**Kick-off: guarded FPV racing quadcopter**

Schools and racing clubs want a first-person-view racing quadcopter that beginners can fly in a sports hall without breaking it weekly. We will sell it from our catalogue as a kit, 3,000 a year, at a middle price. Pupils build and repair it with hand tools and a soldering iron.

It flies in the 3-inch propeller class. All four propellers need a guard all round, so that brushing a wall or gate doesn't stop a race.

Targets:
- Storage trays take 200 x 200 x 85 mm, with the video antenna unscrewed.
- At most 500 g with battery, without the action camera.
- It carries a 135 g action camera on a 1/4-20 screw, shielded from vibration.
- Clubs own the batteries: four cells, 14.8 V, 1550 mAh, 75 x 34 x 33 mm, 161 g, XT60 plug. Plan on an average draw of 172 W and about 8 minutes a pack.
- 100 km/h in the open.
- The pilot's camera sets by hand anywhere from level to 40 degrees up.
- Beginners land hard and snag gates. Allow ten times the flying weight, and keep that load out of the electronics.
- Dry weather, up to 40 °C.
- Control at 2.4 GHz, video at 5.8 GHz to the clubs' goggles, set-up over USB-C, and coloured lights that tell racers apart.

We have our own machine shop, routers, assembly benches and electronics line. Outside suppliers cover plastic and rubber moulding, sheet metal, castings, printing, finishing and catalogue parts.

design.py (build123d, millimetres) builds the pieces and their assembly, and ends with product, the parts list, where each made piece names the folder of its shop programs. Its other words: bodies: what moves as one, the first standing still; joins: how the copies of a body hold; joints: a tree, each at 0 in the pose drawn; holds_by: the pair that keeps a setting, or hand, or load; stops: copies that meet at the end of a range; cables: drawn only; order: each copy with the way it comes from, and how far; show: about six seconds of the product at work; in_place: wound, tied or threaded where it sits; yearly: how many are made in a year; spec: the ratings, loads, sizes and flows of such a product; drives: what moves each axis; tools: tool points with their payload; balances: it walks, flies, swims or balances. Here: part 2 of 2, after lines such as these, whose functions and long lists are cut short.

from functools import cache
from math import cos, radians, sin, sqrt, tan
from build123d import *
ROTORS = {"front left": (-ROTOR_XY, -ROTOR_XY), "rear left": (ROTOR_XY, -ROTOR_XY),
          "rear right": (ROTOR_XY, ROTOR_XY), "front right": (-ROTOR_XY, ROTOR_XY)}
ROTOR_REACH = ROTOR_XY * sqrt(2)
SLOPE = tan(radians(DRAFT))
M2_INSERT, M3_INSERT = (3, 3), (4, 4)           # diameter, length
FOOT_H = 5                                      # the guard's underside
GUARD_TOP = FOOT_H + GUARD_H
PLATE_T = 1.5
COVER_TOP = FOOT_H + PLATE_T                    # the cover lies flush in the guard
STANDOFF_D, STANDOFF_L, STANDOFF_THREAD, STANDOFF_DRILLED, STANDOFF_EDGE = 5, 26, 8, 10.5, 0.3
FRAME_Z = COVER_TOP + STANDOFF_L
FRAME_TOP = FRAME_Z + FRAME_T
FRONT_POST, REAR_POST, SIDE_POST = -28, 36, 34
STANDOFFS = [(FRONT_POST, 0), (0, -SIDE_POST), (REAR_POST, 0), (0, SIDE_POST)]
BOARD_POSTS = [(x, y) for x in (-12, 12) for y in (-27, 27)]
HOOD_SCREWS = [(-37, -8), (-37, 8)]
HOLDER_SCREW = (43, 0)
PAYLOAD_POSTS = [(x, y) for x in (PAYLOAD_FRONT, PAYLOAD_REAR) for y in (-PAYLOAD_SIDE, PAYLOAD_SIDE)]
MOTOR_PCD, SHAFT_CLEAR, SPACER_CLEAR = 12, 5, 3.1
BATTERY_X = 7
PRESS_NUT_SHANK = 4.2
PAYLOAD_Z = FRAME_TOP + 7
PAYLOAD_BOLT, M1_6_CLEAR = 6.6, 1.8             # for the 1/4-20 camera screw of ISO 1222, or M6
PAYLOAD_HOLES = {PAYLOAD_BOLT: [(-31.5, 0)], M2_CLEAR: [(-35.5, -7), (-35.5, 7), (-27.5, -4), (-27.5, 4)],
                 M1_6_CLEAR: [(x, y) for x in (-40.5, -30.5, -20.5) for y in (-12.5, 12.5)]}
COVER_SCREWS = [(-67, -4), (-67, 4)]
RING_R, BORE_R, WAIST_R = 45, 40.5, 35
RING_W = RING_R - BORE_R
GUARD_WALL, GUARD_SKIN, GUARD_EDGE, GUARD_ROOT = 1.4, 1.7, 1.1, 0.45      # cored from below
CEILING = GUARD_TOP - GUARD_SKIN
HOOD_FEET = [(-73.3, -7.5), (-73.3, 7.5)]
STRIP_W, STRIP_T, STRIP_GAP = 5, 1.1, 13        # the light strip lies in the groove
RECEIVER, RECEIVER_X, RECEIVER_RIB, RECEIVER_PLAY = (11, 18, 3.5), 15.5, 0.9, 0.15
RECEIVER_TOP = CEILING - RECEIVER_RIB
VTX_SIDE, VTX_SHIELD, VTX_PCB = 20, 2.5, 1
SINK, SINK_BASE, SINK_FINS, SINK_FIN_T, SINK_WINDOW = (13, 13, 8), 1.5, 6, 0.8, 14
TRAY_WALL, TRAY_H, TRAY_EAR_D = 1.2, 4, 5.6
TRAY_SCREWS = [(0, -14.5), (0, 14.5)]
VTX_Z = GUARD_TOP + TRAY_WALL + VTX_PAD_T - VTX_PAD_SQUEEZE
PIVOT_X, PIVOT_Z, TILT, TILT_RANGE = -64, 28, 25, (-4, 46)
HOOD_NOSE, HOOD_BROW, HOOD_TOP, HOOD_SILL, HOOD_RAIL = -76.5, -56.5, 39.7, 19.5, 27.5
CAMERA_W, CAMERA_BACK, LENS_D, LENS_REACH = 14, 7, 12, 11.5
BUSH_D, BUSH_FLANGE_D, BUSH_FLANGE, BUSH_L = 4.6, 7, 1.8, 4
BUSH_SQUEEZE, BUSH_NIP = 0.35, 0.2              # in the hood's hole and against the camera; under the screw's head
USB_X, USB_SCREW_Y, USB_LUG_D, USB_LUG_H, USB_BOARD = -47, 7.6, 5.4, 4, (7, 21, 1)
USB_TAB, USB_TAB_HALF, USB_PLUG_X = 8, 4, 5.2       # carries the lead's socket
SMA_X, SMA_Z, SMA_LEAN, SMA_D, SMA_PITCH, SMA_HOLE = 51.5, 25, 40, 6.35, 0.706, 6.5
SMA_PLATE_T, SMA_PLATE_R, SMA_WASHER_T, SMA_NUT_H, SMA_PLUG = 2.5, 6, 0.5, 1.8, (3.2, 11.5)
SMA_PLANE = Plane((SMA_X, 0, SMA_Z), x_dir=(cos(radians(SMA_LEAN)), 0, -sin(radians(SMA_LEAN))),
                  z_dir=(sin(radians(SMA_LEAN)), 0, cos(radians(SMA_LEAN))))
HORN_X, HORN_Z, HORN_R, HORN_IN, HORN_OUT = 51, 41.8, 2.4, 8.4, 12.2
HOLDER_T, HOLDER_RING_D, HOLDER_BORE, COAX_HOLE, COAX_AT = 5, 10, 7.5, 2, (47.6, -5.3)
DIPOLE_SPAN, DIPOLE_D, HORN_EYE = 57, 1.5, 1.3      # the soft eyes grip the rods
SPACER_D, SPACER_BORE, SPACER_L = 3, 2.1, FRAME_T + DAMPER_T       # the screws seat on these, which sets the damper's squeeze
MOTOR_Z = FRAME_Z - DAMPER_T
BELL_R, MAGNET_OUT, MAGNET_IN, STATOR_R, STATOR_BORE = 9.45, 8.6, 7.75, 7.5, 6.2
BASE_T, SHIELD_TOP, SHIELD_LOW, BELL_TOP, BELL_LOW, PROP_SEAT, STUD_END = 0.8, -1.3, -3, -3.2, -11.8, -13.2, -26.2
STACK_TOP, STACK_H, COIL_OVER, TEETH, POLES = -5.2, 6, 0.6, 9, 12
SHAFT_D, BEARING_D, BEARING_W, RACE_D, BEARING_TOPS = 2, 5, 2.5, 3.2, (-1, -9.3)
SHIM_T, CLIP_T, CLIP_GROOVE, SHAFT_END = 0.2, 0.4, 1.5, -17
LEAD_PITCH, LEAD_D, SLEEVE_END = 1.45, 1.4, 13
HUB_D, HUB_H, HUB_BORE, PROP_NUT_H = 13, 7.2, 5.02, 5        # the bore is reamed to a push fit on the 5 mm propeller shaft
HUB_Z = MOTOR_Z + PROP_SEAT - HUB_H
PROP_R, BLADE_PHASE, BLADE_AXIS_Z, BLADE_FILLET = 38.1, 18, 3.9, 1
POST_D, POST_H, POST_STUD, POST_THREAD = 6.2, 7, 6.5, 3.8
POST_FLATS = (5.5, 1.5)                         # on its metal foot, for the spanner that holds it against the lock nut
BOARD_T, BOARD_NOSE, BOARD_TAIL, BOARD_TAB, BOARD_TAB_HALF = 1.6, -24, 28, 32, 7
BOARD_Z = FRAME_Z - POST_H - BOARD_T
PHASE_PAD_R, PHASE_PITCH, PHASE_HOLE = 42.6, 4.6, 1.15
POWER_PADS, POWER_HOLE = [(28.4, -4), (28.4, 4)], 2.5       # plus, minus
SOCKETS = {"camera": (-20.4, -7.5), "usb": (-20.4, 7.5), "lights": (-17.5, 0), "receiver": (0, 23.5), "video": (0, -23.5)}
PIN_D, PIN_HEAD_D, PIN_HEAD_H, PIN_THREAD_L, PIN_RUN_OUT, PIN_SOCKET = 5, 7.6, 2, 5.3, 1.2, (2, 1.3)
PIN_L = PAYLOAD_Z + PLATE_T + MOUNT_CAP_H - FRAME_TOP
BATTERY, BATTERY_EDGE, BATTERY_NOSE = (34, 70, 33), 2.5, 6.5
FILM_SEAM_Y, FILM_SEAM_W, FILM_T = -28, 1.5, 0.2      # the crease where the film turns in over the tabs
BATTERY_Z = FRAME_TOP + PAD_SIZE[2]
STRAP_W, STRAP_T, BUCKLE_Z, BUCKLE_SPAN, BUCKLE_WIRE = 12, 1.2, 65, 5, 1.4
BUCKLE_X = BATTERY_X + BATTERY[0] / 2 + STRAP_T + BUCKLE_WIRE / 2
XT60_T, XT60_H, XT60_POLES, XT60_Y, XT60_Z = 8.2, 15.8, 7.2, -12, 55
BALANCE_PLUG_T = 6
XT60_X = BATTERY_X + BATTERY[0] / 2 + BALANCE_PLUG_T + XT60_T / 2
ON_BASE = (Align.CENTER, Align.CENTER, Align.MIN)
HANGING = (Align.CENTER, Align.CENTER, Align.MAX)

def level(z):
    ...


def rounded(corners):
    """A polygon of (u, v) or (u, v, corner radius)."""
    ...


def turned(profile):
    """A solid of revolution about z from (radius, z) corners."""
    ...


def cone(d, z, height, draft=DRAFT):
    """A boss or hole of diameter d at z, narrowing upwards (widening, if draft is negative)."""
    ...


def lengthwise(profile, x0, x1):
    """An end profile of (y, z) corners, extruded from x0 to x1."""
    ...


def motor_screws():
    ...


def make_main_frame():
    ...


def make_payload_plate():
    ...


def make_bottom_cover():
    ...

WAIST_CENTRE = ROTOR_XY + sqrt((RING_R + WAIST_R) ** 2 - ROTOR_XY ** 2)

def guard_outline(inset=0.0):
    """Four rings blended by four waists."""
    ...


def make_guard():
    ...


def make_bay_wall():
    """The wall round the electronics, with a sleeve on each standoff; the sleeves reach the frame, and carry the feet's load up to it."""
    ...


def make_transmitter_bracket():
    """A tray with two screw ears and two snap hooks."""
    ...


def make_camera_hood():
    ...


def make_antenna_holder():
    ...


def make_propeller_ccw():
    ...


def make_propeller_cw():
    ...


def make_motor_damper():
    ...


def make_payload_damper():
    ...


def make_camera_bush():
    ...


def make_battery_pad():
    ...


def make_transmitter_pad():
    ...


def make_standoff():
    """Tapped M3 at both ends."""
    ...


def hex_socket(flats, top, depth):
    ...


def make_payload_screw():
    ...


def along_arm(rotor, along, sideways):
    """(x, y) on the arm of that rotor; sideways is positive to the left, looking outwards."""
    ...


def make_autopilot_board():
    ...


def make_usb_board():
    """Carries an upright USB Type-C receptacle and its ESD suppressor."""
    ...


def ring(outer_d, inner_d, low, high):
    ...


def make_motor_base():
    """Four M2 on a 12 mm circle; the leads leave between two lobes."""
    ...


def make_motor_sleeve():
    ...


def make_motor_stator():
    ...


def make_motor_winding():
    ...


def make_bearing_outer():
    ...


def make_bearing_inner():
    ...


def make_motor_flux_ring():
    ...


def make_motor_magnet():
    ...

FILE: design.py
def make_motor_bell():
    """The three-spoked cap with the propeller's seat and M5 stud."""
    with BuildPart() as bell:
        add(turned([(0, STUD_END), (2.1, STUD_END), (2.5, STUD_END + 0.4), (2.5, PROP_SEAT), (HUB_D / 2 - 0.3, PROP_SEAT), (BELL_R, BELL_LOW - 0.3), (BELL_R, BELL_LOW),
                    (MAGNET_OUT, BELL_LOW), (MAGNET_OUT, BELL_LOW + 0.5), (8.2, BELL_LOW + 0.5), (7, BELL_LOW - 0.4), (1.5, BELL_LOW - 0.4), (1.5, BELL_LOW),
                    (SHAFT_D / 2, BELL_LOW), (SHAFT_D / 2, SHAFT_END), (0, SHAFT_END)]))
        with BuildSketch(level(BELL_LOW + 1)):
            with PolarLocations(0, 3):
                SlotArc(Edge.make_circle(7.3, start_angle=-35, end_angle=35), 1.6)
        extrude(amount=-3, mode=Mode.SUBTRACT)
    return bell.part


CLIP_Z = BEARING_TOPS[0] + SHIM_T


def make_motor_shaft():
    with BuildPart() as shaft:
        add(cone(SHAFT_D, SHAFT_END, 0.3 - SHAFT_END, 0))
        add(ring(SHAFT_D + 1, CLIP_GROOVE, CLIP_Z, CLIP_Z + CLIP_T + 0.05), mode=Mode.SUBTRACT)
    return shaft.part


def make_motor_shim():
    return ring(RACE_D - 0.2, SHAFT_D, BEARING_TOPS[0], CLIP_Z)


def make_motor_clip():
    with BuildPart() as clip:
        add(ring(4, CLIP_GROOVE, CLIP_Z, CLIP_Z + CLIP_T))
        Box(3, CLIP_GROOVE - 0.2, 4, align=(Align.MIN, Align.CENTER, Align.CENTER), mode=Mode.SUBTRACT)
    return clip.part


# ================================================================ other bought units
def make_camera():
    """A 14 mm camera about its pivot, looking along -x, with M2 side holes and its connector uppermost."""
    with BuildPart() as camera:
        with BuildSketch(Plane.YZ.offset(CAMERA_BACK)):
            RectangleRounded(CAMERA_W, CAMERA_W, 1.5)
        extrude(amount=-CAMERA_BACK - 2.5)
        add(turned([(0, 2.5), (6.5, 2.5), (4.6, 4), (4.6, 6.5), (LENS_D / 2, 7), (LENS_D / 2, LENS_REACH, 0.5), (4.6, LENS_REACH), (4.6, LENS_REACH - 1), (0, LENS_REACH - 1)]),
            rotation=(0, -90, 0))
        with BuildSketch(Plane.YZ.offset(-4.3)):        # the lens's knurled lock ring
            Circle(LENS_D / 2)
            with PolarLocations(LENS_D / 2, 24):
                Circle(0.4, mode=Mode.SUBTRACT)
        extrude(amount=-1.7)
        with Locations((CAMERA_BACK, 0, 4)):
            Box(3, 6, 3)
        for side in (-1, 1):
            with Locations((0, side * (CAMERA_W / 2 - 1.75), 0)):
                Cylinder(1, 3.5, rotation=(90, 0, 0), mode=Mode.SUBTRACT)
    return camera.part


def make_camera_lens():
    with BuildPart() as lens:
        with BuildSketch():
            with BuildLine():
                Polyline((-LENS_REACH - 0.2, 0), (1 - LENS_REACH, 0), (1 - LENS_REACH, 4.6), (0.7 - LENS_REACH, 4.6))
                TangentArc((-LENS_REACH - 0.2, 0), (0.7 - LENS_REACH, 4.6), tangent=(0, 1))
            make_face()
        revolve(axis=Axis.X)
    return lens.part


def make_transmitter():
    """Shield can down, board up, with its coaxial socket."""
    with BuildPart() as vtx:
        Box(VTX_SIDE, VTX_SIDE - 2, VTX_SHIELD, align=ON_BASE)
        with BuildSketch(level(VTX_SHIELD)):
            RectangleRounded(VTX_SIDE, VTX_SIDE, 1)
        extrude(amount=VTX_PCB)
        with Locations((0, 0, VTX_SHIELD + VTX_PCB)):
            with Locations((-3, 2)):
                Box(5, 5, 0.9, align=ON_BASE)
            with Locations((7, 6)):
                Cylinder(1.1, 1.6, align=ON_BASE)
            with Locations((4, -7.5)):
                Box(6, 4, 2, align=ON_BASE)
    return vtx.part


def make_transmitter_sink():
    """Extruded aluminium, bonded to the shield can."""
    width, length, height = SINK
    with BuildPart() as sink:
        Box(width, length, SINK_BASE, align=HANGING)
        with GridLocations((width - SINK_FIN_T) / (SINK_FINS - 1), 0, SINK_FINS, 1):
            Box(SINK_FIN_T, length, height, align=HANGING)
    return sink.part


def make_receiver():
    with BuildPart() as receiver:
        Box(*RECEIVER, align=HANGING)       # film-wrapped
        fillet(receiver.edges().filter_by(Axis.Z), 1)
    return receiver.part


def make_light_strip():
    seat = RING_W - GUARD_WALL - (STRIP_W + 1) * SLOPE
    with BuildPart() as strip:
        with BuildSketch(level(FOOT_H + 1)):
            add(guard_outline(seat - STRIP_T))
            add(guard_outline(seat), mode=Mode.SUBTRACT)
            with Locations((WAIST_R - WAIST_CENTRE, 0)):
                Rectangle(20, 2 * STRIP_GAP, mode=Mode.SUBTRACT)
        extrude(amount=STRIP_W)
    return strip.part


def make_dipole_body():
    """The moulded middle of the receiver's T antenna."""
    with BuildPart() as body:
        add(turned([(0, -6.8), (1.3, -6.8), (2.2, 0, 20), (1.3, 6.8), (0, 6.8)]), rotation=(90, 0, 0))
        add(lengthwise([(-4.5, -0.5), (4.5, -0.5), (1.8, -6), (-1.8, -6)], -1.2, 1.2))
    return body.part


def make_dipole_rod():
    return cone(DIPOLE_D, 6.8, DIPOLE_SPAN / 2 - 6.8, 0)


def hexagon(flats, low, high, bore=0.0):
    with BuildPart() as body:
        with BuildSketch(level(low)):
            RegularPolygon(flats / 2, 6, major_radius=False)
        extrude(amount=high - low)
        corner, edge = flats / sqrt(3) + 0.01, 0.06 * flats
        add(turned([(bore / 2, low), (flats / 2, low), (corner, low + edge), (corner, high - edge), (flats / 2, high), (bore / 2, high)]), mode=Mode.INTERSECT)
    return body.part


def make_sma_socket():
    """SMA bulkhead jack, 1/4-36 UNS."""
    with BuildPart() as socket:
        add(cone(SMA_D, -SMA_PLATE_T, SMA_PLATE_T + 8.5, 0))
        add(hexagon(8, -SMA_PLATE_T - 1.8, -SMA_PLATE_T))
        add(cone(3, -SMA_PLATE_T - 5, 4, 0))
    return socket.part


def make_sma_washer():
    return ring(9.6, SMA_HOLE, 0, SMA_WASHER_T)


def make_sma_nut():
    return hexagon(8, SMA_WASHER_T, SMA_WASHER_T + SMA_NUT_H, SMA_D)


def make_antenna_plug():
    low, high = SMA_PLUG
    with BuildPart() as plug:
        add(hexagon(8, low, low + 4))
        add(turned([(0, low + 4), (3.9, low + 4), (3.9, high, 0.5), (0, high)]))
        add(cone(SMA_D, low, 8.5 - low, 0), mode=Mode.SUBTRACT)
    return plug.part


def make_video_antenna():
    return turned([(0, SMA_PLUG[1]), (3.35, SMA_PLUG[1]), (3.35, 24), (2.4, 24), (2.4, 34), (1.75, 34), (1.75, 49), (2.7, 49), (2.7, 53),
                   (4.5, 53), (7.1, 56, 1), (6.9, 66, 1), (0, 66)])


def make_battery():
    """Four pouch cells in shrink film, with the tabs and leads under the left end."""
    width, length, height = BATTERY
    with BuildPart() as battery:
        with BuildSketch(Plane.XZ.offset(-length / 2)):
            with Locations((0, height / 2)):
                RectangleRounded(width, height, BATTERY_EDGE)
        extrude(amount=length - 3.5)
        fillet(battery.edges().group_by(Axis.Y)[-1], BATTERY_EDGE - 0.5)
        shoulder = battery.faces().sort_by(Axis.Y)[0]
        with BuildSketch(Plane.XZ.offset(BATTERY_NOSE - shoulder.center().Y), mode=Mode.PRIVATE) as end:
            with Locations((0, height / 2)):
                RectangleRounded(width - 3, height - 7, 2 * BATTERY_EDGE)
        loft([shoulder, end.sketch], ruled=True)
        fillet(battery.edges().group_by(Axis.Y)[0], BATTERY_EDGE - 0.5)
        with BuildSketch(Plane.XZ.offset(-FILM_SEAM_Y)):
            with Locations((0, height / 2)):
                Rectangle(width + 1, height + 1)
                RectangleRounded(width - 2 * FILM_T, height - 2 * FILM_T, BATTERY_EDGE - FILM_T, mode=Mode.SUBTRACT)
        extrude(amount=FILM_SEAM_W, mode=Mode.SUBTRACT)
        with BuildPart() as outlet:
            with Locations((0.5 - width / 2, -length / 2, height / 2 + 4.5)):
                Box(7, 10, 16, align=(Align.MIN, Align.CENTER, Align.CENTER))
            fillet(outlet.edges(), BATTERY_EDGE)
    return battery.part


def make_balance_plug():
    with BuildPart() as plug:
        Box(BALANCE_PLUG_T, 7.5, 14.5, align=(Align.MIN, Align.CENTER, Align.CENTER))        # JST XH, five ways
    return plug.part


def xt60_outline(inset=0.0):
    t, h = XT60_T / 2 - inset, XT60_H / 2 - inset
    return rounded([(-t, h), (t, h), (t, 2.4 - h), (t - 2.4, -h), (2.4 - t, -h), (-t, 2.4 - h)])


def xt60_sheath(start, length):
    with BuildPart() as sheath:
        loft([level(start) * xt60_outline(), level(start + length) * xt60_outline(length / 10)], ruled=True)
    return sheath.part


def make_battery_plug():
    """XT60 socket half; z runs along the contacts."""
    with BuildPart() as plug:
        extrude(xt60_outline(), -2)
        extrude(level(-2) * xt60_outline(-0.3), 1)
        extrude(xt60_outline(0.8), 8)
        with GridLocations(0, XT60_POLES, 1, 2):
            Cylinder(1.75, 8, align=ON_BASE, mode=Mode.SUBTRACT)
    return plug.part


def make_battery_plug_sheath():
    return xt60_sheath(2, 6)


def make_power_plug():
    """XT60 pin half."""
    with BuildPart() as plug:
        extrude(xt60_outline(), 18)
        extrude(level(16.5) * xt60_outline(-0.3), 1.2)
        with Locations((XT60_T / 2, 1, 9)):
            Box(0.6, 9, 6, mode=Mode.SUBTRACT)
        extrude(xt60_outline(0.78), 8, mode=Mode.SUBTRACT)
        with Locations((0, 0, 1)), GridLocations(0, XT60_POLES, 1, 2):
            Cylinder(1.75, 7, align=ON_BASE)
    return plug.part


def make_power_plug_sheath():
    return xt60_sheath(18, 10)


def make_strap():
    """Round frame and battery, through the buckle and back over the top."""
    width, _, height = BATTERY
    low, high = FRAME_Z, BATTERY_Z + height
    front, rear = BATTERY_X - width / 2, BATTERY_X + width / 2
    upper, lower = BUCKLE_Z + BUCKLE_SPAN / 2, BUCKLE_Z - BUCKLE_SPAN / 2
    eye = BUCKLE_WIRE / 2 + STRAP_T
    loop = lambda out: rounded([(front - out, low - out, 1 + out), (rear + out, low - out, 1 + out),
                                (rear + out, high + out, BATTERY_EDGE + out), (front - out, high + out, BATTERY_EDGE + out)])
    with BuildPart() as strap:
        with BuildSketch(Plane.XZ):
            add(loop(STRAP_T))
            add(rounded([(front - 0.5, high + STRAP_T), (front + 4, high + STRAP_T), (front + 4, high), (rear, high), (rear, upper), (BUCKLE_X + eye, upper),
                         (BUCKLE_X + eye, high + 2 * STRAP_T, 5), (front - 0.5, high + 2 * STRAP_T)]))
            with Locations((rear, BUCKLE_Z)):
                Rectangle(10, BUCKLE_SPAN, mode=Mode.SUBTRACT)
            add(rounded([(rear, lower), (rear, 46), (BUCKLE_X + eye, 48), (BUCKLE_X + eye, lower)]))
            with Locations((BUCKLE_X, upper), (BUCKLE_X, lower)):
                Circle(eye - 0.02)
                Circle(BUCKLE_WIRE / 2, mode=Mode.SUBTRACT)
            add(loop(0), mode=Mode.SUBTRACT)
        extrude(amount=STRAP_W / 2, both=True)
        with BuildSketch(level(high + STRAP_T)):        # the rounded tip
            with Locations((front - 0.5, 0)):
                Rectangle(STRAP_W, STRAP_W + 1)
            with Locations((front - 0.5 + STRAP_W / 2, 0)):
                Circle(STRAP_W / 2 + 0.05, mode=Mode.SUBTRACT)
        extrude(amount=STRAP_T, mode=Mode.SUBTRACT)
    return strap.part


def make_buckle():
    with BuildPart() as buckle:
        with BuildSketch(Plane.YZ, mode=Mode.PRIVATE) as path:
            SlotCenterToCenter(STRAP_W, BUCKLE_SPAN)
        with BuildSketch(Plane.XZ):
            with Locations((0, BUCKLE_SPAN / 2)):
                Circle(BUCKLE_WIRE / 2)
        sweep(path=path.sketch.wire())
    return buckle.part


def make_board_post():
    """Rubber damping post, M3 female above and M3 male below."""
    with BuildPart() as post:
        add(turned([(0, -POST_STUD), (1.5, -POST_STUD), (1.5, 0), (POST_D / 2, 0, 0.4), (POST_D / 2, POST_H, 0.4), (1.5, POST_H), (1.5, POST_H - POST_THREAD), (0, POST_H - POST_THREAD)]))
        with GridLocations(POST_FLATS[0] + 1, 0, 2, 1):
            Box(1, POST_D, POST_FLATS[1], align=ON_BASE, mode=Mode.SUBTRACT)
    return post.part


# ================================================================ standard parts
def shank(d, length):
    return [(0, -length), (0.38 * d, -length), (d / 2, 0.12 * d - length), (d / 2, 0)]


def make_cap_screw(length):
    """ISO 4762 M2."""
    with BuildPart() as screw:
        add(turned(shank(2, length) + [(1.9, 0), (1.9, 1.8), (1.75, 2), (0, 2)]))
        add(hex_socket(1.5, 2, 1.1), mode=Mode.SUBTRACT)
    return screw.part


def make_button_screw(length):
    """ISO 7380 M3."""
    with BuildPart() as screw:
        add(turned(shank(3, length) + [(2.85, 0), (2.85, 0.25), (2.3, 1.2, 2), (1.25, 1.65), (0, 1.65)]))
        add(hex_socket(2, 1.65, 1.1), mode=Mode.SUBTRACT)
    return screw.part


def make_pan_screw(length):
    """ISO 7045 M2."""
    with BuildPart() as screw:
        add(turned(shank(2, length) + [(2, 0), (2, 1.6, 0.85), (0, 1.6)]))
        with Locations((0, 0, 1.6)):
            Box(2, 0.5, 1.8, mode=Mode.SUBTRACT)
            Box(0.5, 2, 1.8, mode=Mode.SUBTRACT)
    return screw.part


def make_board_nut():
    """ISO 10511 M3, with its nylon ring."""
    with BuildPart() as nut:
        add(hexagon(5.5, 0, 2.4, 3))
        add(turned([(1.5, 2.4), (2.6, 2.4), (2.6, 3.6), (2.2, 4), (1.5, 4)]))
    return nut.part


def make_motor_spacer():
    return ring(SPACER_D, SPACER_BORE, 0, SPACER_L)


def make_propeller_nut():
    return hexagon(10, 0, PROP_NUT_H, 5)


def make_insert(thread, size):
    return ring(size[0], thread, -size[1], 0)


def make_press_nut():
    return turned([(1.5, -0.9), (PRESS_NUT_SHANK / 2, -0.9), (PRESS_NUT_SHANK / 2, 0), (3.15, 0), (3.15, 1.5), (1.5, 1.5)])


# ================================================================ places
def upright(places, z):
    return [Location((x, y, z)) for x, y in places]


def inverted(places, z):
    return [Location((x, y, z), (180, 0, 0)) for x, y in places]


MOTORS = [Location((x, y, MOTOR_Z), 90 * k) for k, (x, y) in enumerate(ROTORS.values())]
CAMERA = Location((PIVOT_X, 0, PIVOT_Z), (0, TILT, 0))
SIDES = [Location((PIVOT_X, 0, PIVOT_Z), (turn, 0, 0)) for turn in (90, -90)]       # z points out to the left, to the right
BUSH_Y = CAMERA_W / 2 - BUSH_SQUEEZE
USB_SCREWS = [(USB_X, -USB_SCREW_Y), (USB_X, USB_SCREW_Y)]
XT60 = Plane((XT60_X, XT60_Y, XT60_Z), x_dir=(1, 0, 0), z_dir=(0, 1, 0)).location
BALANCE_PLUG = (BATTERY_X + BATTERY[0] / 2, XT60_Y - 5.8, XT60_Z - 2)

if __name__ == "__main__":
    motor_base, motor_sleeve, stator, winding = make_motor_base(), make_motor_sleeve(), make_motor_stator(), make_motor_winding()
    bearing_outer, bearing_inner, flux_ring, magnet = make_bearing_outer(), make_bearing_inner(), make_motor_flux_ring(), make_motor_magnet()
    bell, shaft, shim, clip = make_motor_bell(), make_motor_shaft(), make_motor_shim(), make_motor_clip()
    prop_cw, prop_ccw, prop_nut = make_propeller_cw(), make_propeller_ccw(), make_propeller_nut()
    standoff, motor_damper, payload_damper, payload_screw = make_standoff(), make_motor_damper(), make_payload_damper(), make_payload_screw()
    bush, board_post, board_nut, press_nut, dipole_rod = make_camera_bush(), make_board_post(), make_board_nut(), make_press_nut(), make_dipole_rod()
    m2x4, m2x5, m2x8, pivot_screw = make_cap_screw(4), make_cap_screw(5), make_cap_screw(8), make_pan_screw(6)
    m3x6, m3x8 = make_button_screw(6), make_button_screw(8)
    m2_insert, m3_insert = make_insert(2, M2_INSERT), make_insert(3, M3_INSERT)
    motor_spacer = make_motor_spacer()
    rotors, sma = list(ROTORS.values()), SMA_PLANE.location

    assembly = Compound(children=[
        Location((0, 0, FRAME_Z)) * make_main_frame(),  # Main frame-1
        Location() * make_guard(),  # Guard-1
        Location((0, 0, GUARD_TOP)) * make_bay_wall(),  # Bay wall-1
        Location((0, 0, FOOT_H)) * make_bottom_cover(),  # Bottom cover-1
        *[at * standoff for at in upright(STANDOFFS, COVER_TOP)],  # Standoff
        *[at * m3x8 for at in upright(STANDOFFS, FRAME_TOP) + inverted(STANDOFFS, FOOT_H) + upright(HOOD_SCREWS, FRAME_TOP)],  # Screw M3x8
        *[at * m2x4 for at in inverted(COVER_SCREWS, FOOT_H)],  # Screw M2x4
        *[at * m2x5 for at in inverted(HOOD_FEET + TRAY_SCREWS, CEILING) + inverted(USB_SCREWS, HOOD_RAIL - USB_BOARD[2])],  # Screw M2x5
        *[at * m2_insert for at in inverted(HOOD_FEET + TRAY_SCREWS, GUARD_TOP) + inverted(USB_SCREWS, HOOD_RAIL) + inverted(COVER_SCREWS, COVER_TOP)],  # Insert M2
        *[at * m3_insert for at in upright(HOOD_SCREWS + [HOLDER_SCREW], FRAME_Z)],  # Insert M3
        Location() * make_light_strip(),  # Light strip-1

        *[at * motor_damper for at in MOTORS],  # Motor damper
        *[at * motor_spacer for at in upright(motor_screws(), MOTOR_Z)],  # Motor spacer
        *[at * m2x8 for at in upright(motor_screws(), FRAME_TOP)],  # Screw M2x8
        *[at * motor_base for at in MOTORS],  # Motor base
        *[at * Rot(0, 0, 45) * motor_sleeve for at in MOTORS],  # Motor lead sleeve
        *[at * stator for at in MOTORS],  # Motor stator
        *[at * winding for at in MOTORS],  # Motor winding
        *[at * Pos(0, 0, z) * bearing_outer for at in MOTORS for z in BEARING_TOPS],  # Motor bearing outer ring
        *[at * Pos(0, 0, z) * bearing_inner for at in MOTORS for z in BEARING_TOPS],  # Motor bearing inner ring
        *[at * bell for at in MOTORS],  # Motor bell
        *[at * flux_ring for at in MOTORS],  # Motor flux ring
        *[at * Rot(0, 0, 360 * k / POLES) * magnet for at in MOTORS for k in range(POLES)],  # Motor magnet
        *[at * shaft for at in MOTORS],  # Motor shaft
        *[at * shim for at in MOTORS],  # Motor shim
        *[at * clip for at in MOTORS],  # Motor clip
        *[at * Rot(0, 0, 180 - BLADE_PHASE) * prop_cw for at in upright(rotors[0::2], HUB_Z)],  # Propeller CW
        *[at * Rot(0, 0, BLADE_PHASE) * prop_ccw for at in upright(rotors[1::2], HUB_Z)],  # Propeller CCW
        *[at * prop_nut for at in inverted(rotors, HUB_Z)],  # Propeller nut

        Location((0, 0, BOARD_Z)) * make_autopilot_board(),  # Autopilot board-1
        *[at * board_post for at in upright(BOARD_POSTS, BOARD_Z + BOARD_T)],  # Board post
        *[at * board_nut for at in inverted(BOARD_POSTS, BOARD_Z)],  # Board nut
        *[at * m3x6 for at in upright(BOARD_POSTS + [HOLDER_SCREW], FRAME_TOP)],  # Screw M3x6
        Location((0, 0, GUARD_TOP)) * make_transmitter_bracket(),  # Transmitter bracket-1
        Location((0, 0, GUARD_TOP + TRAY_WALL)) * make_transmitter_pad(),  # Transmitter pad-1
        Location((0, 0, VTX_Z)) * make_transmitter(),  # Video transmitter-1
        Location((0, 0, VTX_Z)) * make_transmitter_sink(),  # Transmitter heat sink-1
        Location((RECEIVER_X, 0, RECEIVER_TOP)) * make_receiver(),  # Receiver-1

        Location() * make_camera_hood(),  # Camera hood-1
        *[at * Pos(0, 0, BUSH_Y) * bush for at in SIDES],  # Camera bush
        *[at * Pos(0, 0, BUSH_Y + BUSH_L - BUSH_NIP) * pivot_screw for at in SIDES],  # Pivot screw
        CAMERA * make_camera(),  # Camera-1
        CAMERA * make_camera_lens(),  # Camera lens-1
        Location((USB_X, 0, HOOD_RAIL - USB_BOARD[2])) * make_usb_board(),  # USB board-1

        Location() * make_antenna_holder(),  # Antenna holder-1
        sma * make_sma_socket(),  # SMA socket-1
        sma * make_sma_washer(),  # SMA lock washer-1
        sma * make_sma_nut(),  # SMA nut-1
        sma * make_antenna_plug(),  # Video antenna plug-1
        sma * make_video_antenna(),  # Video antenna-1
        Location((HORN_X, 0, HORN_Z)) * make_dipole_body(),  # T antenna-1
        *[Location((HORN_X, 0, HORN_Z), (turn, 0, 0)) * dipole_rod for turn in (90, -90)],  # T antenna rod

        Location((0, 0, PAYLOAD_Z)) * make_payload_plate(),  # Payload plate-1
        *[at * payload_damper for at in upright(PAYLOAD_POSTS, FRAME_TOP)],  # Payload damper
        *[at * payload_screw for at in upright(PAYLOAD_POSTS, FRAME_TOP + PIN_L)],  # Payload screw
        *[at * press_nut for at in inverted(PAYLOAD_POSTS, FRAME_Z)],  # Press nut

        Location((0, 0, FRAME_TOP)) * make_battery_pad(),  # Battery pad-1
        Location((BATTERY_X, 0, BATTERY_Z)) * make_battery(),  # Battery-1
        Location(BALANCE_PLUG) * make_balance_plug(),  # Balance plug-1
        XT60 * make_battery_plug(),  # Battery plug-1
        XT60 * Rot(0, 180, 0) * make_battery_plug_sheath(),  # Battery plug sheath-1
        XT60 * make_power_plug(),  # Power plug-1
        XT60 * make_power_plug_sheath(),  # Power plug sheath-1
        Location() * make_strap(),  # Battery strap-1
        Location((BUCKLE_X, 0, BUCKLE_Z)) * make_buckle(),  # Strap buckle-1
    ])


# ================================================================ the product
def copies(name, first, last=None):
    return [f"{name}-{k}" for k in range(first, (last or first) + 1)]


def motor_fixed(k):
    return [f"{name}-{k}" for name in ("Motor base", "Motor lead sleeve", "Motor stator", "Motor winding")] + copies("Motor bearing outer ring", 2 * k - 1, 2 * k)


def motor_turning(k):
    return ([f"{name}-{k}" for name in ("Motor bell", "Motor flux ring", "Motor shaft", "Motor shim", "Motor clip")]
            + copies("Motor bearing inner ring", 2 * k - 1, 2 * k) + copies("Motor magnet", POLES * (k - 1) + 1, POLES * k))


def thread(male, d, pitch, start, end):
    return {"male": male, "d": d, "pitch": pitch, "from": list(start), "to": list(end)}


def bought(name, finish, material, grams, **more):
    return {"bought": name, "finish": finish, "material": material, "grams": grams, **more}


def made(folder, material, finish, **more):
    return {"folder": folder, "material": material, "finish": finish, **more}


def cable(d, finish, *points, first="frame"):
    """Points of (x, y, z), or of ((x, y, z), direction)."""
    stops = [[list(p[0]), list(p[1])] if len(p) == 2 else [list(p)] for p in points]
    return {"d": d, "finish": finish, "through": [[first if k == 0 else "frame", *stop] for k, stop in enumerate(stops)]}


def ribbon(colours, d, *stops):
    """Cores side by side; stops of (point, the way across the cores) or (point, the way across, direction)."""
    def core(shift):
        points = [tuple(Vector(point) + Vector(sideways) * shift) for point, sideways, *_ in stops]
        return [(point, stop[2]) if len(stop) == 3 else point for point, stop in zip(points, stops)]

    return [cable(d, WIRE[colour], *core((k - (len(colours) - 1) / 2) * (d + 0.1))) for k, colour in enumerate(colours)]


def coil(centre, radius, start, turn, z0, z1):
    """Points at every eighth of a turn of a lead's spare loop."""
    steps = abs(turn) // 45
    return [tuple(Vector(*centre, z0 + (z1 - z0) * k / steps) + Vector(radius, 0).rotate(Axis.Z, start + turn * k / steps)) for k in range(steps + 1)]


def put(names, way, travel, **more):
    return {"put": [names] if isinstance(names, str) else names, "from": list(way), "travel": travel, **more}


UP, DOWN, AFT, LEFT, RIGHT = (0, 0, 1), (0, 0, -1), (1, 0, 0), (0, -1, 0), (0, 1, 0)
SMA_OUT, SMA_IN = tuple(SMA_PLANE.z_dir), tuple(-SMA_PLANE.z_dir)
PROPELLERS = ["Propeller CW-1", "Propeller CCW-1", "Propeller CW-2", "Propeller CCW-2"]
BOARD_TOP, SOCKET_MOUTH = BOARD_Z + BOARD_T, BOARD_Z - 2.9
LIGHT_LEAD_Z, LOOP_Z = COVER_TOP + 2.5, COVER_TOP + 2
CAMERA_LEAD_Y = 6.5                 # midway between the USB receptacle's shell and the hood's side
FRAME_LIFT = 30                     # the standoffs are then 4 mm clear of their sleeves
MOTOR = "brushless outrunner motor 1506, 3800 rpm/V, 14.8 V 20 A, M5 shaft"
PACK = "LiPo battery 4S 14.8 V 1550 mAh with XT60 and balance leads"
FPV_CAMERA = "FPV camera 14 mm, 1/3 inch CMOS, 1000 TVL, 5 V 0.6 W"
VTX = "video transmitter 5.8 GHz with heat sink, 20 x 20 mm, 5 V 1.5 W"
LAMINATE = "phenolic laminate"
CARBON, BLACK = "#2b2c2f plastic", "#1b1b1d plastic"
WIRE = {"red": "#d2232a rubber", "black": "black rubber", "yellow": "#e0c020 rubber", "grey": "#55575a rubber"}


def phase_lead(rotor, k):
    out = Vector(*rotor).normalized()
    return cable(LEAD_D, WIRE["black"], ((*along_arm(rotor, ROTOR_REACH - SLEEVE_END, k * LEAD_PITCH), MOTOR_Z - 1.1), tuple(-out)),
                 ((*along_arm(rotor, PHASE_PAD_R, k * PHASE_PITCH), BOARD_TOP), DOWN))


def xt60_pole(y, side):
    return XT60_X, XT60_Y + y, XT60_Z + side * XT60_POLES / 2


def camera_lead(k, colour):
    """It arches over the hood's left lug, beside the upright USB receptacle and under its plug."""
    y = k * 1.05
    plug = (CAMERA * Pos(CAMERA_BACK + 1.5, y - 1, 4)).position
    x0, y0 = SOCKETS["camera"]
    return cable(0.9, WIRE[colour], (tuple(plug), (1, -0.4, 0.6)), (-52, y - 3.6, 31.4), ((USB_X, y - CAMERA_LEAD_Y, 33.3), AFT), (-42.3, y - 4.4, 31.2), (-37, y - 2.2, 29.8),
                 (-31, y - 5.2, 28), ((x0 - 3, y0 + k, BOARD_TOP + 1.5), AFT), first="camera")


def balance_lead(k):
    x, y, z = BALANCE_PLUG
    return cable(1.2, WIRE["black" if k == -2 else "red"], ((12, -38, 54 + 1.3 * k), (0.5, -1, 0)), (16, -43.5, 52.5 + 1.4 * k), (22 + 0.4 * k, -46 + 0.3 * k, 49.7 + 1.5 * k),
                 (27 + 0.2 * k, -40, 48.8 + 1.5 * k), ((x + 3, y - 3.75, z + 2 * k), RIGHT))

# Supply rails
#   battery 14.8 V, 12 A on average, limited by the autopilot to 32 A, and to 80 A in bursts once tests have set their length: XT60 pair, two 14 AWG leads to J1 and J2 of the autopilot; pulling the plug cuts all power
#   272 uF of hybrid capacitors and an 18 V suppressor across it; the autopilot fuses each arm (30 A) and the converters (2 A)
#   a flight pack has no cut-out: the autopilot reads its voltage, warns at 14 V and lands at 13.2 V, and keeps control and radio alive to 6 V
#   10 V 20 mA from U5: the four gate drivers
#   5 V 2 A from U3: camera (J3), video transmitter (J7), receiver (J6), light strip (J5), status lamps
#   3.3 V from U4, fed by the 5 V rail or on the bench by the USB lead (J4): flight processor, gyroscope, barometer and the four speed controllers' processors
# Drives
#   each motor: three 22 AWG leads from the bridge on its arm of the autopilot (six 30 V 35 A MOSFETs, one gate driver); the radio's disarm switch stops them
# Radios
#   transmitter to SMA socket and receiver to T antenna by 1.13 mm coaxial leads
#   the rotors draw air in through the bottom cover, over the transmitter's heat sink and out of the bay's slots; while they are disarmed it sends at low power
CABLES = [
    cable(3.5, WIRE["red"], ((-5, -39, 63), (0.2, -1, -0.15)), (0.5, -47.5, 62.5), (12.5, -49, 66.5), (23, -43.5, 65.5), (32.5, -33.5, 58.5), (xt60_pole(-8, 1), RIGHT)),
    cable(3.5, WIRE["black"], ((-5, -39, 56), (0.25, -1, -0.35)), (0.5, -47, 54.5), (14, -49.5, 60.5), (25, -43.5, 60), (33.5, -32, 51.8), (xt60_pole(-8, -1), RIGHT)),
    *[balance_lead(k) for k in range(-2, 3)],
    # under the frame the plus lead passes ahead of the minus lead's solder joint
    cable(3.5, WIRE["red"], (xt60_pole(28, 1), RIGHT), (31.3, 24.5, 52.3), (28.7, 20.5, 41.3), (29, 17.4, 34), (28.2, 12.3, 30.3), (26.2, 4.2, 29.9), (26.7, -0.4, 28.6),
          ((*POWER_PADS[0], BOARD_TOP), (0.4, -0.5, -0.8))),
    cable(3.5, WIRE["black"], (xt60_pole(28, -1), RIGHT), (34.3, 23.8, 45.7), (32.5, 20.2, 34.8), (32.3, 14.4, 29.6), ((*POWER_PADS[1], BOARD_TOP), (-0.4, -0.7, -0.6))),
    *[phase_lead(rotor, k) for rotor in ROTORS.values() for k in (-1, 0, 1)],
    *[camera_lead(k, colour) for k, colour in zip((-1, 0, 1), ("red", "black", "yellow"))],
    *ribbon(("red", "grey", "yellow", "black"), 0.7, ((USB_X + USB_PLUG_X, 0, HOOD_RAIL - USB_BOARD[2] - 1.7), RIGHT, DOWN), ((-38.5, 1.5, 21.8), (-0.4, 0.9, 0)),
            ((-31.5, 6.3, 24.8), (-0.4, 0.9, 0)), ((SOCKETS["usb"][0] - 3, SOCKETS["usb"][1], BOARD_TOP + 1.5), RIGHT, AFT)),
    # these three leads are long enough to hang out of their finger ports; the spare length lies under the deck
    *ribbon(("red", "yellow", "grey", "black"), 0.8, ((4, -9.5, VTX_Z + 4.5), AFT, LEFT),
            *[(point, AFT) for point in ((2.5, -15.5, 20.5), (0.5, -19, 16), (0, -18.4, 11.5), (0, -19.5, 8.2), (0, -23, 7.6), (0, -25, 11))],
            ((*SOCKETS["video"], SOCKET_MOUTH), AFT, UP)),
    *ribbon(("red", "grey", "yellow", "black"), 0.8, ((RECEIVER_X - 2.5, RECEIVER[1] / 2, LOOP_Z), AFT, RIGHT), ((11.3, 13, LOOP_Z), (0.7, 0.7, 0)), ((6.5, 14.5, LOOP_Z), (0.1, 1, 0)),
            ((1.7, 16, LOOP_Z), (0.7, 0.7, 0)), ((0, 20, LOOP_Z + 0.3), AFT), ((*SOCKETS["receiver"], CEILING), AFT, UP), ((*SOCKETS["receiver"], SOCKET_MOUTH), AFT, UP)),
    *ribbon(("red", "yellow", "black"), 0.8, ((-75.5, -STRIP_GAP, LIGHT_LEAD_Z), UP, (0.5, 0.85, 0)),
            *[((x, y, LIGHT_LEAD_Z), UP) for x, y in ((-71, -9.6), (-66, -7.9), (-58, -3.3), (-45, -1), (-35, -2.9), (FRONT_POST, -5.3))],
            ((-22, -4.3, 8.3), (0.1, -0.7, 0.7)), *[(point, LEFT) for point in ((-15, -1.4, 7), (-11.4, -0.4, 7.8), (-10.7, 0, 10.3), (-12.6, 0, 12.3), (-16.2, 0, 14.5))],
            ((*SOCKETS["lights"], SOCKET_MOUTH), LEFT, UP)),
    # each coaxial lead has one spare turn, which pays out when the frame is lifted
    cable(1.13, WIRE["grey"], ((8, 6, VTX_Z + 4.5), AFT), *coil((19, 0), 5.5, 90, -360, 20.5, 16.5), (25, 4.8, 18.4), (30, 5, 19.2), (REAR_POST, 5, 19), (42, 2.6, 17),
          (tuple(SMA_PLANE.from_local_coords((0, 0, -SMA_PLATE_T - 5))), SMA_OUT)),
    cable(1.13, WIRE["grey"], ((RECEIVER_X + RECEIVER[0] / 2, 4, LOOP_Z), AFT), *coil((27.5, 0), 4, 90, -180, LOOP_Z, LOOP_Z), (23.8, -1.1, 10.4), (25.3, 2.1, 13.1), (27.7, 0.9, 16.5),
          (28.8, -3, 19), (32, -5.3, 19.7), (REAR_POST, -5.7, 19.5), (43.7, -5.6, 19.4), ((*COAX_AT, SMA_Z - 1), UP), ((*COAX_AT, SMA_Z + 4), UP),
          ((HORN_X, 0, HORN_Z - 6), (0.3, 0.5, 0.8))),
]


product = {
    "name": "FPV racing ducted quadcopter",
    "yearly": 3000,
    "pieces": {
        "Main frame": made("main_frame", LAMINATE, CARBON),
        "Payload plate": made("payload_plate", LAMINATE, "#3a3b3f plastic"),
        "Bottom cover": made("bottom_cover", LAMINATE, CARBON),
        "Guard": made("guard", "PC", "#d3d6dd plastic"),
        "Bay wall": made("bay_wall", "PA6", BLACK),
        "Camera hood": made("camera_hood", "PA6", BLACK),
        "Transmitter bracket": made("transmitter_bracket", "PA6", BLACK),
        "Antenna holder": made("antenna_holder", "TPU", BLACK),
        "Propeller CW": made("propeller_cw", "PA6", "#303134 plastic"),
        "Propeller CCW": made("propeller_ccw", "PA6", "#303134 plastic"),
        "Motor damper": made("motor_damper", "silicone", "black rubber"),
        "Payload damper": made("payload_damper", "rubber NR", "black rubber"),
        "Camera bush": made("camera_bush", "rubber EPDM", "black rubber"),
        "Battery pad": made("battery_pad", "rubber EPDM", "black rubber"),
        "Transmitter pad": made("transmitter_pad", "foam", "black rubber"),
        "Standoff": made("standoff", "aluminium 6061-T6", "black anodised aluminium",
                         threads=[thread(False, 3, 0.5, (0, 0, 0), (0, 0, STANDOFF_THREAD)), thread(False, 3, 0.5, (0, 0, STANDOFF_L), (0, 0, STANDOFF_L - STANDOFF_THREAD))]),
        "Payload screw": made("payload_screw", "cold-heading steel C10C", "chrome", threads=[thread(True, 3, 0.5, (0, 0, -PIN_L - PIN_RUN_OUT), (0, 0, -PIN_L - PIN_THREAD_L))]),
        "Autopilot board": made("autopilot_board", "FR4", "black plastic"),
        "USB board": made("usb_board", "FR4", "black plastic"),

        "Motor base": bought(MOTOR, "#343538 paint", "aluminium 6061-T6", 1.9, threads=[
            thread(False, 2, 0.4, (x, y, 0), (x, y, SHIELD_LOW)) for x, y in ((MOTOR_PCD / 2, 0), (0, MOTOR_PCD / 2), (-MOTOR_PCD / 2, 0), (0, -MOTOR_PCD / 2))]),
        "Motor lead sleeve": bought(MOTOR, BLACK, "PVC", 0.3),
        "Motor stator": bought(MOTOR, "steel", "electrical steel M270-35A", 3.6),
        "Motor winding": bought(MOTOR, "copper", "copper", 1.8),
        "Motor bearing outer ring": bought(MOTOR, "steel", "bearing steel 100Cr6", 0.15),
        "Motor bearing inner ring": bought(MOTOR, "steel", "bearing steel 100Cr6", 0.07),
        "Motor bell": bought(MOTOR, "#343538 paint", "aluminium 7075-T6", 1.2, threads=[thread(True, 5, 0.8, (0, 0, PROP_SEAT - 4), (0, 0, STUD_END))]),
        "Motor flux ring": bought(MOTOR, "#343538 paint", "mild steel S235", 3.25),
        "Motor magnet": bought(MOTOR, "nickel", "sintered NdFeB", 0.14),
        "Motor shaft": bought(MOTOR, "steel", "stainless steel 420", 0.45),
        "Motor shim": bought(MOTOR, "brass", "brass C260", 0.007),
        "Motor clip": bought(MOTOR, "blackened steel", "spring steel", 0.03),
        "Camera": bought(FPV_CAMERA, BLACK, "ABS", 3.7, threads=[thread(False, 2, 0.4, (0, s * CAMERA_W / 2, 0), (0, s * (CAMERA_W / 2 - 3.5), 0)) for s in (-1, 1)]),
        "Camera lens": bought(FPV_CAMERA, "#454a52 plastic", "glass", 0.3),
        "Video transmitter": bought(VTX, "#1d4a33 plastic", "FR4", 3.5),
        "Transmitter heat sink": bought(VTX, "black anodised aluminium", "aluminium 6063-T6", 1.8),
        "Receiver": bought("radio receiver 2.4 GHz, film-wrapped, 5 V 0.3 W", "#24406e plastic", "FR4", 1),
        "Light strip": bought("addressable LED strip 5 mm, self-adhesive, 5 V 3 W", "white plastic", "silicone", 5),
        "T antenna": bought("T dipole antenna 2.4 GHz with coaxial lead", BLACK, "PVC", 0.8),
        "T antenna rod": bought("T dipole antenna 2.4 GHz with coaxial lead", "white plastic", "PVC", 0.1, flexible=True),
        "SMA socket": bought("SMA bulkhead socket with coaxial lead", "brass", "brass C360", 3, threads=[thread(True, SMA_D, SMA_PITCH, (0, 0, -SMA_PLATE_T), (0, 0, 8.5))]),
        "SMA lock washer": bought("SMA lock washer 1/4 inch", "chrome", "phosphor bronze", 0.2),
        "SMA nut": bought("SMA nut 1/4-36", "chrome", "brass C360", 0.4, threads=[thread(False, SMA_D, SMA_PITCH, (0, 0, SMA_WASHER_T), (0, 0, SMA_WASHER_T + SMA_NUT_H))]),
        "Video antenna plug": bought("video antenna 5.8 GHz with SMA plug", "brass", "brass C360", 2.2, threads=[thread(False, SMA_D, SMA_PITCH, (0, 0, SMA_PLUG[0]), (0, 0, 8.5))]),
        "Video antenna": bought("video antenna 5.8 GHz with SMA plug", "#121213 plastic", "ABS", 4),
        "Battery": bought(PACK, "#121213 plastic", "LiPo pouch cells", 156),
        "Balance plug": bought(PACK, BLACK, "PA6", 0.5),
        "Battery plug": bought(PACK, "#f2cd0c plastic", "PA6", 3.7),
        "Battery plug sheath": bought(PACK, BLACK, "PA6", 0.8),
        "Power plug": bought("XT60 plug with sheath, 60 A", "#f2cd0c plastic", "PA6", 3.8),
        "Power plug sheath": bought("XT60 plug with sheath, 60 A", "#2b2c2f plastic", "PA6", 1),
        "Battery strap": bought("hook-and-loop battery strap 12 mm with buckle", "#2a2f3c fabric", "fabric", 3),
        "Strap buckle": bought("hook-and-loop battery strap 12 mm with buckle", "brass", "brass C260", 0.5),
        "Board post": bought("rubber damping post M3, male-female, 7 + 6.5", "black rubber", "rubber", 0.6,
                             threads=[thread(False, 3, 0.5, (0, 0, POST_H), (0, 0, POST_H - POST_THREAD)), thread(True, 3, 0.5, (0, 0, 0), (0, 0, -POST_STUD))]),

        "Screw M2x4": {"bought": "ISO4762 M2x4", "finish": "blackened steel"},
        "Screw M2x5": {"bought": "ISO4762 M2x5", "finish": "blackened steel"},
        "Screw M2x8": {"bought": "ISO4762 M2x8", "finish": "blackened steel"},
        "Screw M3x6": {"bought": "ISO7380 M3x6", "finish": "stainless steel"},
        "Screw M3x8": {"bought": "ISO7380 M3x8", "finish": "stainless steel"},
        "Pivot screw": {"bought": "ISO7045 M2x6", "finish": "stainless steel"},
        "Board nut": {"bought": "ISO10511 M3", "finish": "blackened steel"},
        "Motor spacer": bought("round spacer for M2, 3 x 2.1 x 5", "steel", "stainless steel 303", 0.14),
        "Propeller nut": bought("M5 propeller lock nut, aluminium with nylon ring", "#343538 paint", "aluminium 7075-T6", 1, threads=[thread(False, 5, 0.8, (0, 0, 0), (0, 0, PROP_NUT_H))]),
        "Insert M2": {"bought": "INSERT M2x3"},
        "Insert M3": {"bought": "INSERT M3x4"},
        "Press nut": {"bought": "CLINCH M3"},       # laminate takes the knurled kind of the same sizes
    },
    "bodies": {"frame": ["Main frame-1"],
               **{f"{name} rotor": motor_turning(k) + [PROPELLERS[k - 1], f"Propeller nut-{k}"] for k, name in enumerate(ROTORS, 1)},
               "camera": ["Camera-1", "Camera lens-1", *copies("Pivot screw", 1, 2)]},
    "joins": [*[[nut, "Main frame-1", "press"] for nut in copies("Press nut", 1, 4)],
              *[[insert, "Camera hood-1", "press"] for insert in copies("Insert M2", 1, 2) + copies("Insert M2", 5, 6) + copies("Insert M3", 1, 2)],
              *[[insert, "Transmitter bracket-1", "press"] for insert in copies("Insert M2", 3, 4)],
              *[[insert, "Guard-1", "press"] for insert in copies("Insert M2", 7, 8)],
              ["Insert M3-3", "Antenna holder-1", "press"],
              *[[bush, "Camera hood-1", "press"] for bush in copies("Camera bush", 1, 2)],
              *[[rod, "Antenna holder-1", "press"] for rod in copies("T antenna rod", 1, 2)],
              ["Battery pad-1", "Main frame-1", "glue"], ["Light strip-1", "Guard-1", "glue"],
              ["Receiver-1", "Guard-1", "snap"], ["Video transmitter-1", "Transmitter bracket-1", "snap"],
              # thread locker on the pivot and motor screws
              *[[screw, "Camera-1", "glue"] for screw in copies("Pivot screw", 1, 2)],
              *[[screw, f"Motor base-{k}", "glue"] for k in range(1, 5) for screw in copies("Screw M2x8", 4 * k - 3, 4 * k)],
              ["Battery strap-1", "Battery-1", "tie"],          # drawn tight through the buckle and shut by hook and loop
              ["Power plug-1", "Battery plug-1", "press"]],     # the slit contacts grip, and pull apart by hand
    "joints": [*[{"name": f"{name} rotor", "type": "hinge", "on": "frame", "moves": f"{name} rotor", "at": [x, y, MOTOR_Z + STACK_TOP - STACK_H / 2], "axis": [0, 0, 1]}
                 for name, (x, y) in ROTORS.items()],
               {"name": "camera tilt", "type": "hinge", "on": "frame", "moves": "camera", "at": [PIVOT_X, 0, PIVOT_Z], "axis": [0, 1, 0],
                "range": [angle - TILT for angle in TILT_RANGE], "holds_by": ["Camera bush-1", "Camera-1"]}],
    "stops": [{"joint": "camera tilt", "at": angle - TILT, "between": ["Camera-1", "Camera hood-1"]} for angle in TILT_RANGE],
    # direct drive: 2.5 mN m/A at 8 A and 20 A; unloaded, 3800 rpm/V at 14.8 V
    "drives": [{"joint": f"{name} rotor", "by": [f"Motor stator-{k}", f"Motor flux ring-{k}"], "rated": 0.02, "peak": 0.05, "speed": 3800 * 14.8 * 6, "brake": False}
               for k, name in enumerate(ROTORS, 1)],
    "tools": [{"on": "Payload plate-1", "at": [*PAYLOAD_HOLES[PAYLOAD_BOLT][0], PAYLOAD_Z + PLATE_T], "payload_kg": 0.135}],
    "balances": True,
    "cables": CABLES,
    # the video's coaxial lead is clipped on, and the receiver's threaded through its port, while the frame unit is held up;
    # that lead and the three keyed plugs are then pushed home from below, before the cover goes on
    # the strap is open when the battery goes in
    "order": [
        {"put": ["Guard-1"]},
        put(copies("Insert M2", 7, 8), DOWN, 12),
        put("Light strip-1", DOWN, 15),
        put("Receiver-1", DOWN, 15),
        {"group": "bracket", "steps": [{"put": ["Transmitter bracket-1"]}, put(copies("Insert M2", 3, 4), DOWN, 10)]},
        put("@bracket", UP, 15),
        put(copies("Screw M2x5", 3, 4), DOWN, 20),
        put("Transmitter pad-1", UP, 12),
        put(["Video transmitter-1", "Transmitter heat sink-1"], UP, 18),
        put("Bay wall-1", UP, 20),
        {"group": "autopilot", "steps": [{"put": ["Autopilot board-1"]}, put(copies("Board post", 1, 4), UP, 15), put(copies("Board nut", 1, 4), DOWN, 10)]},
        {"group": "camera unit", "steps": [
            {"put": ["Camera hood-1"]},
            put(copies("Insert M2", 1, 2) + copies("Insert M2", 5, 6), DOWN, 20),
            put(copies("Insert M3", 1, 2), UP, 15),
            {"put": ["Camera bush-1"], "path": [[0, 5, 0], [0, 0, -25]]},
            {"put": ["Camera bush-2"], "path": [[0, -5, 0], [0, 0, -25]]},
            {"put": ["Camera-1", "Camera lens-1"], "path": [[4, 0, -4], [3.5, 0, -3], [0, 0, -25]]},
            put("Pivot screw-1", LEFT, 12),
            put("Pivot screw-2", RIGHT, 12),
            put("USB board-1", DOWN, 25),
            put(copies("Screw M2x5", 5, 6), DOWN, 20)]},
        {"group": "antenna unit", "steps": [
            {"put": ["Antenna holder-1"]},
            put("Insert M3-3", UP, 20),
            put("T antenna-1", UP, 15),
            {"put": copies("T antenna rod", 1, 2), "in_place": "threaded"},     # its soft rods are bent and fed out through the eyes
            put("SMA socket-1", SMA_IN, 20),
            put("SMA lock washer-1", SMA_OUT, 25),
            put("SMA nut-1", SMA_OUT, 25)]},
        {"group": "frame unit", "steps": [
            {"put": ["Main frame-1"]},
            put(copies("Press nut", 1, 4), DOWN, 10),
            put("Battery pad-1", UP, 10),
            {"put": ["Battery strap-1", "Strap buckle-1"], "in_place": "threaded"},
            put("@autopilot", DOWN, 25),
            put(copies("Screw M3x6", 1, 4), UP, 15),
            put(copies("Motor damper", 1, 4), DOWN, 10),
            put(copies("Motor spacer", 1, 16), UP, 10),
            *[put(motor_fixed(k) + motor_turning(k), DOWN, 30) for k in range(1, 5)],
            put(copies("Screw M2x8", 1, 16), UP, 15),
            put("@camera unit", DOWN, 35),
            put(copies("Screw M3x8", 9, 10), UP, 15),
            put("@antenna unit", AFT, 35),
            put("Screw M3x6-5", UP, 15),
            put(copies("Standoff", 1, 4), DOWN, 35),
            put(copies("Screw M3x8", 1, 4), UP, 15)]},
        put("@frame unit", UP, FRAME_LIFT),
        put(copies("Screw M2x5", 1, 2), DOWN, 20),
        put("Bottom cover-1", DOWN, 12),
        put(copies("Screw M2x4", 1, 2) + copies("Screw M3x8", 5, 8), DOWN, 15),
        put(PROPELLERS, DOWN, 25),
        put(copies("Propeller nut", 1, 4), DOWN, 15),
        put(["Video antenna plug-1", "Video antenna-1"], SMA_OUT, 20),
        {"group": "payload mount", "steps": [{"put": ["Payload plate-1"]}, put(copies("Payload damper", 1, 4), DOWN, 12)]},
        put("@payload mount", UP, 20),
        put(copies("Payload screw", 1, 4), UP, 20),
        put(["Battery-1", "Balance plug-1", "Battery plug-1", "Battery plug sheath-1"], LEFT, 95),
        put(["Power plug-1", "Power plug sheath-1"], RIGHT, 30),
    ],
    "show": [{"move": {"camera tilt": -20}, "seconds": 0.8},
             {"move": {"camera tilt": 15}, "seconds": 0.8},
             {"move": {f"{name} rotor": 360 * (-1) ** k for k, name in enumerate(ROTORS, 1)}, "seconds": 1.4},
             {"move": {f"{name} rotor": 2520 * (-1) ** k for k, name in enumerate(ROTORS, 1)}, "seconds": 3, "steady": True}],
    "spec": {"size": [None, 180, None],
             "grams": 405,
             "volts": 14.8, "watts": 172, "run_hours": 0.13},
}
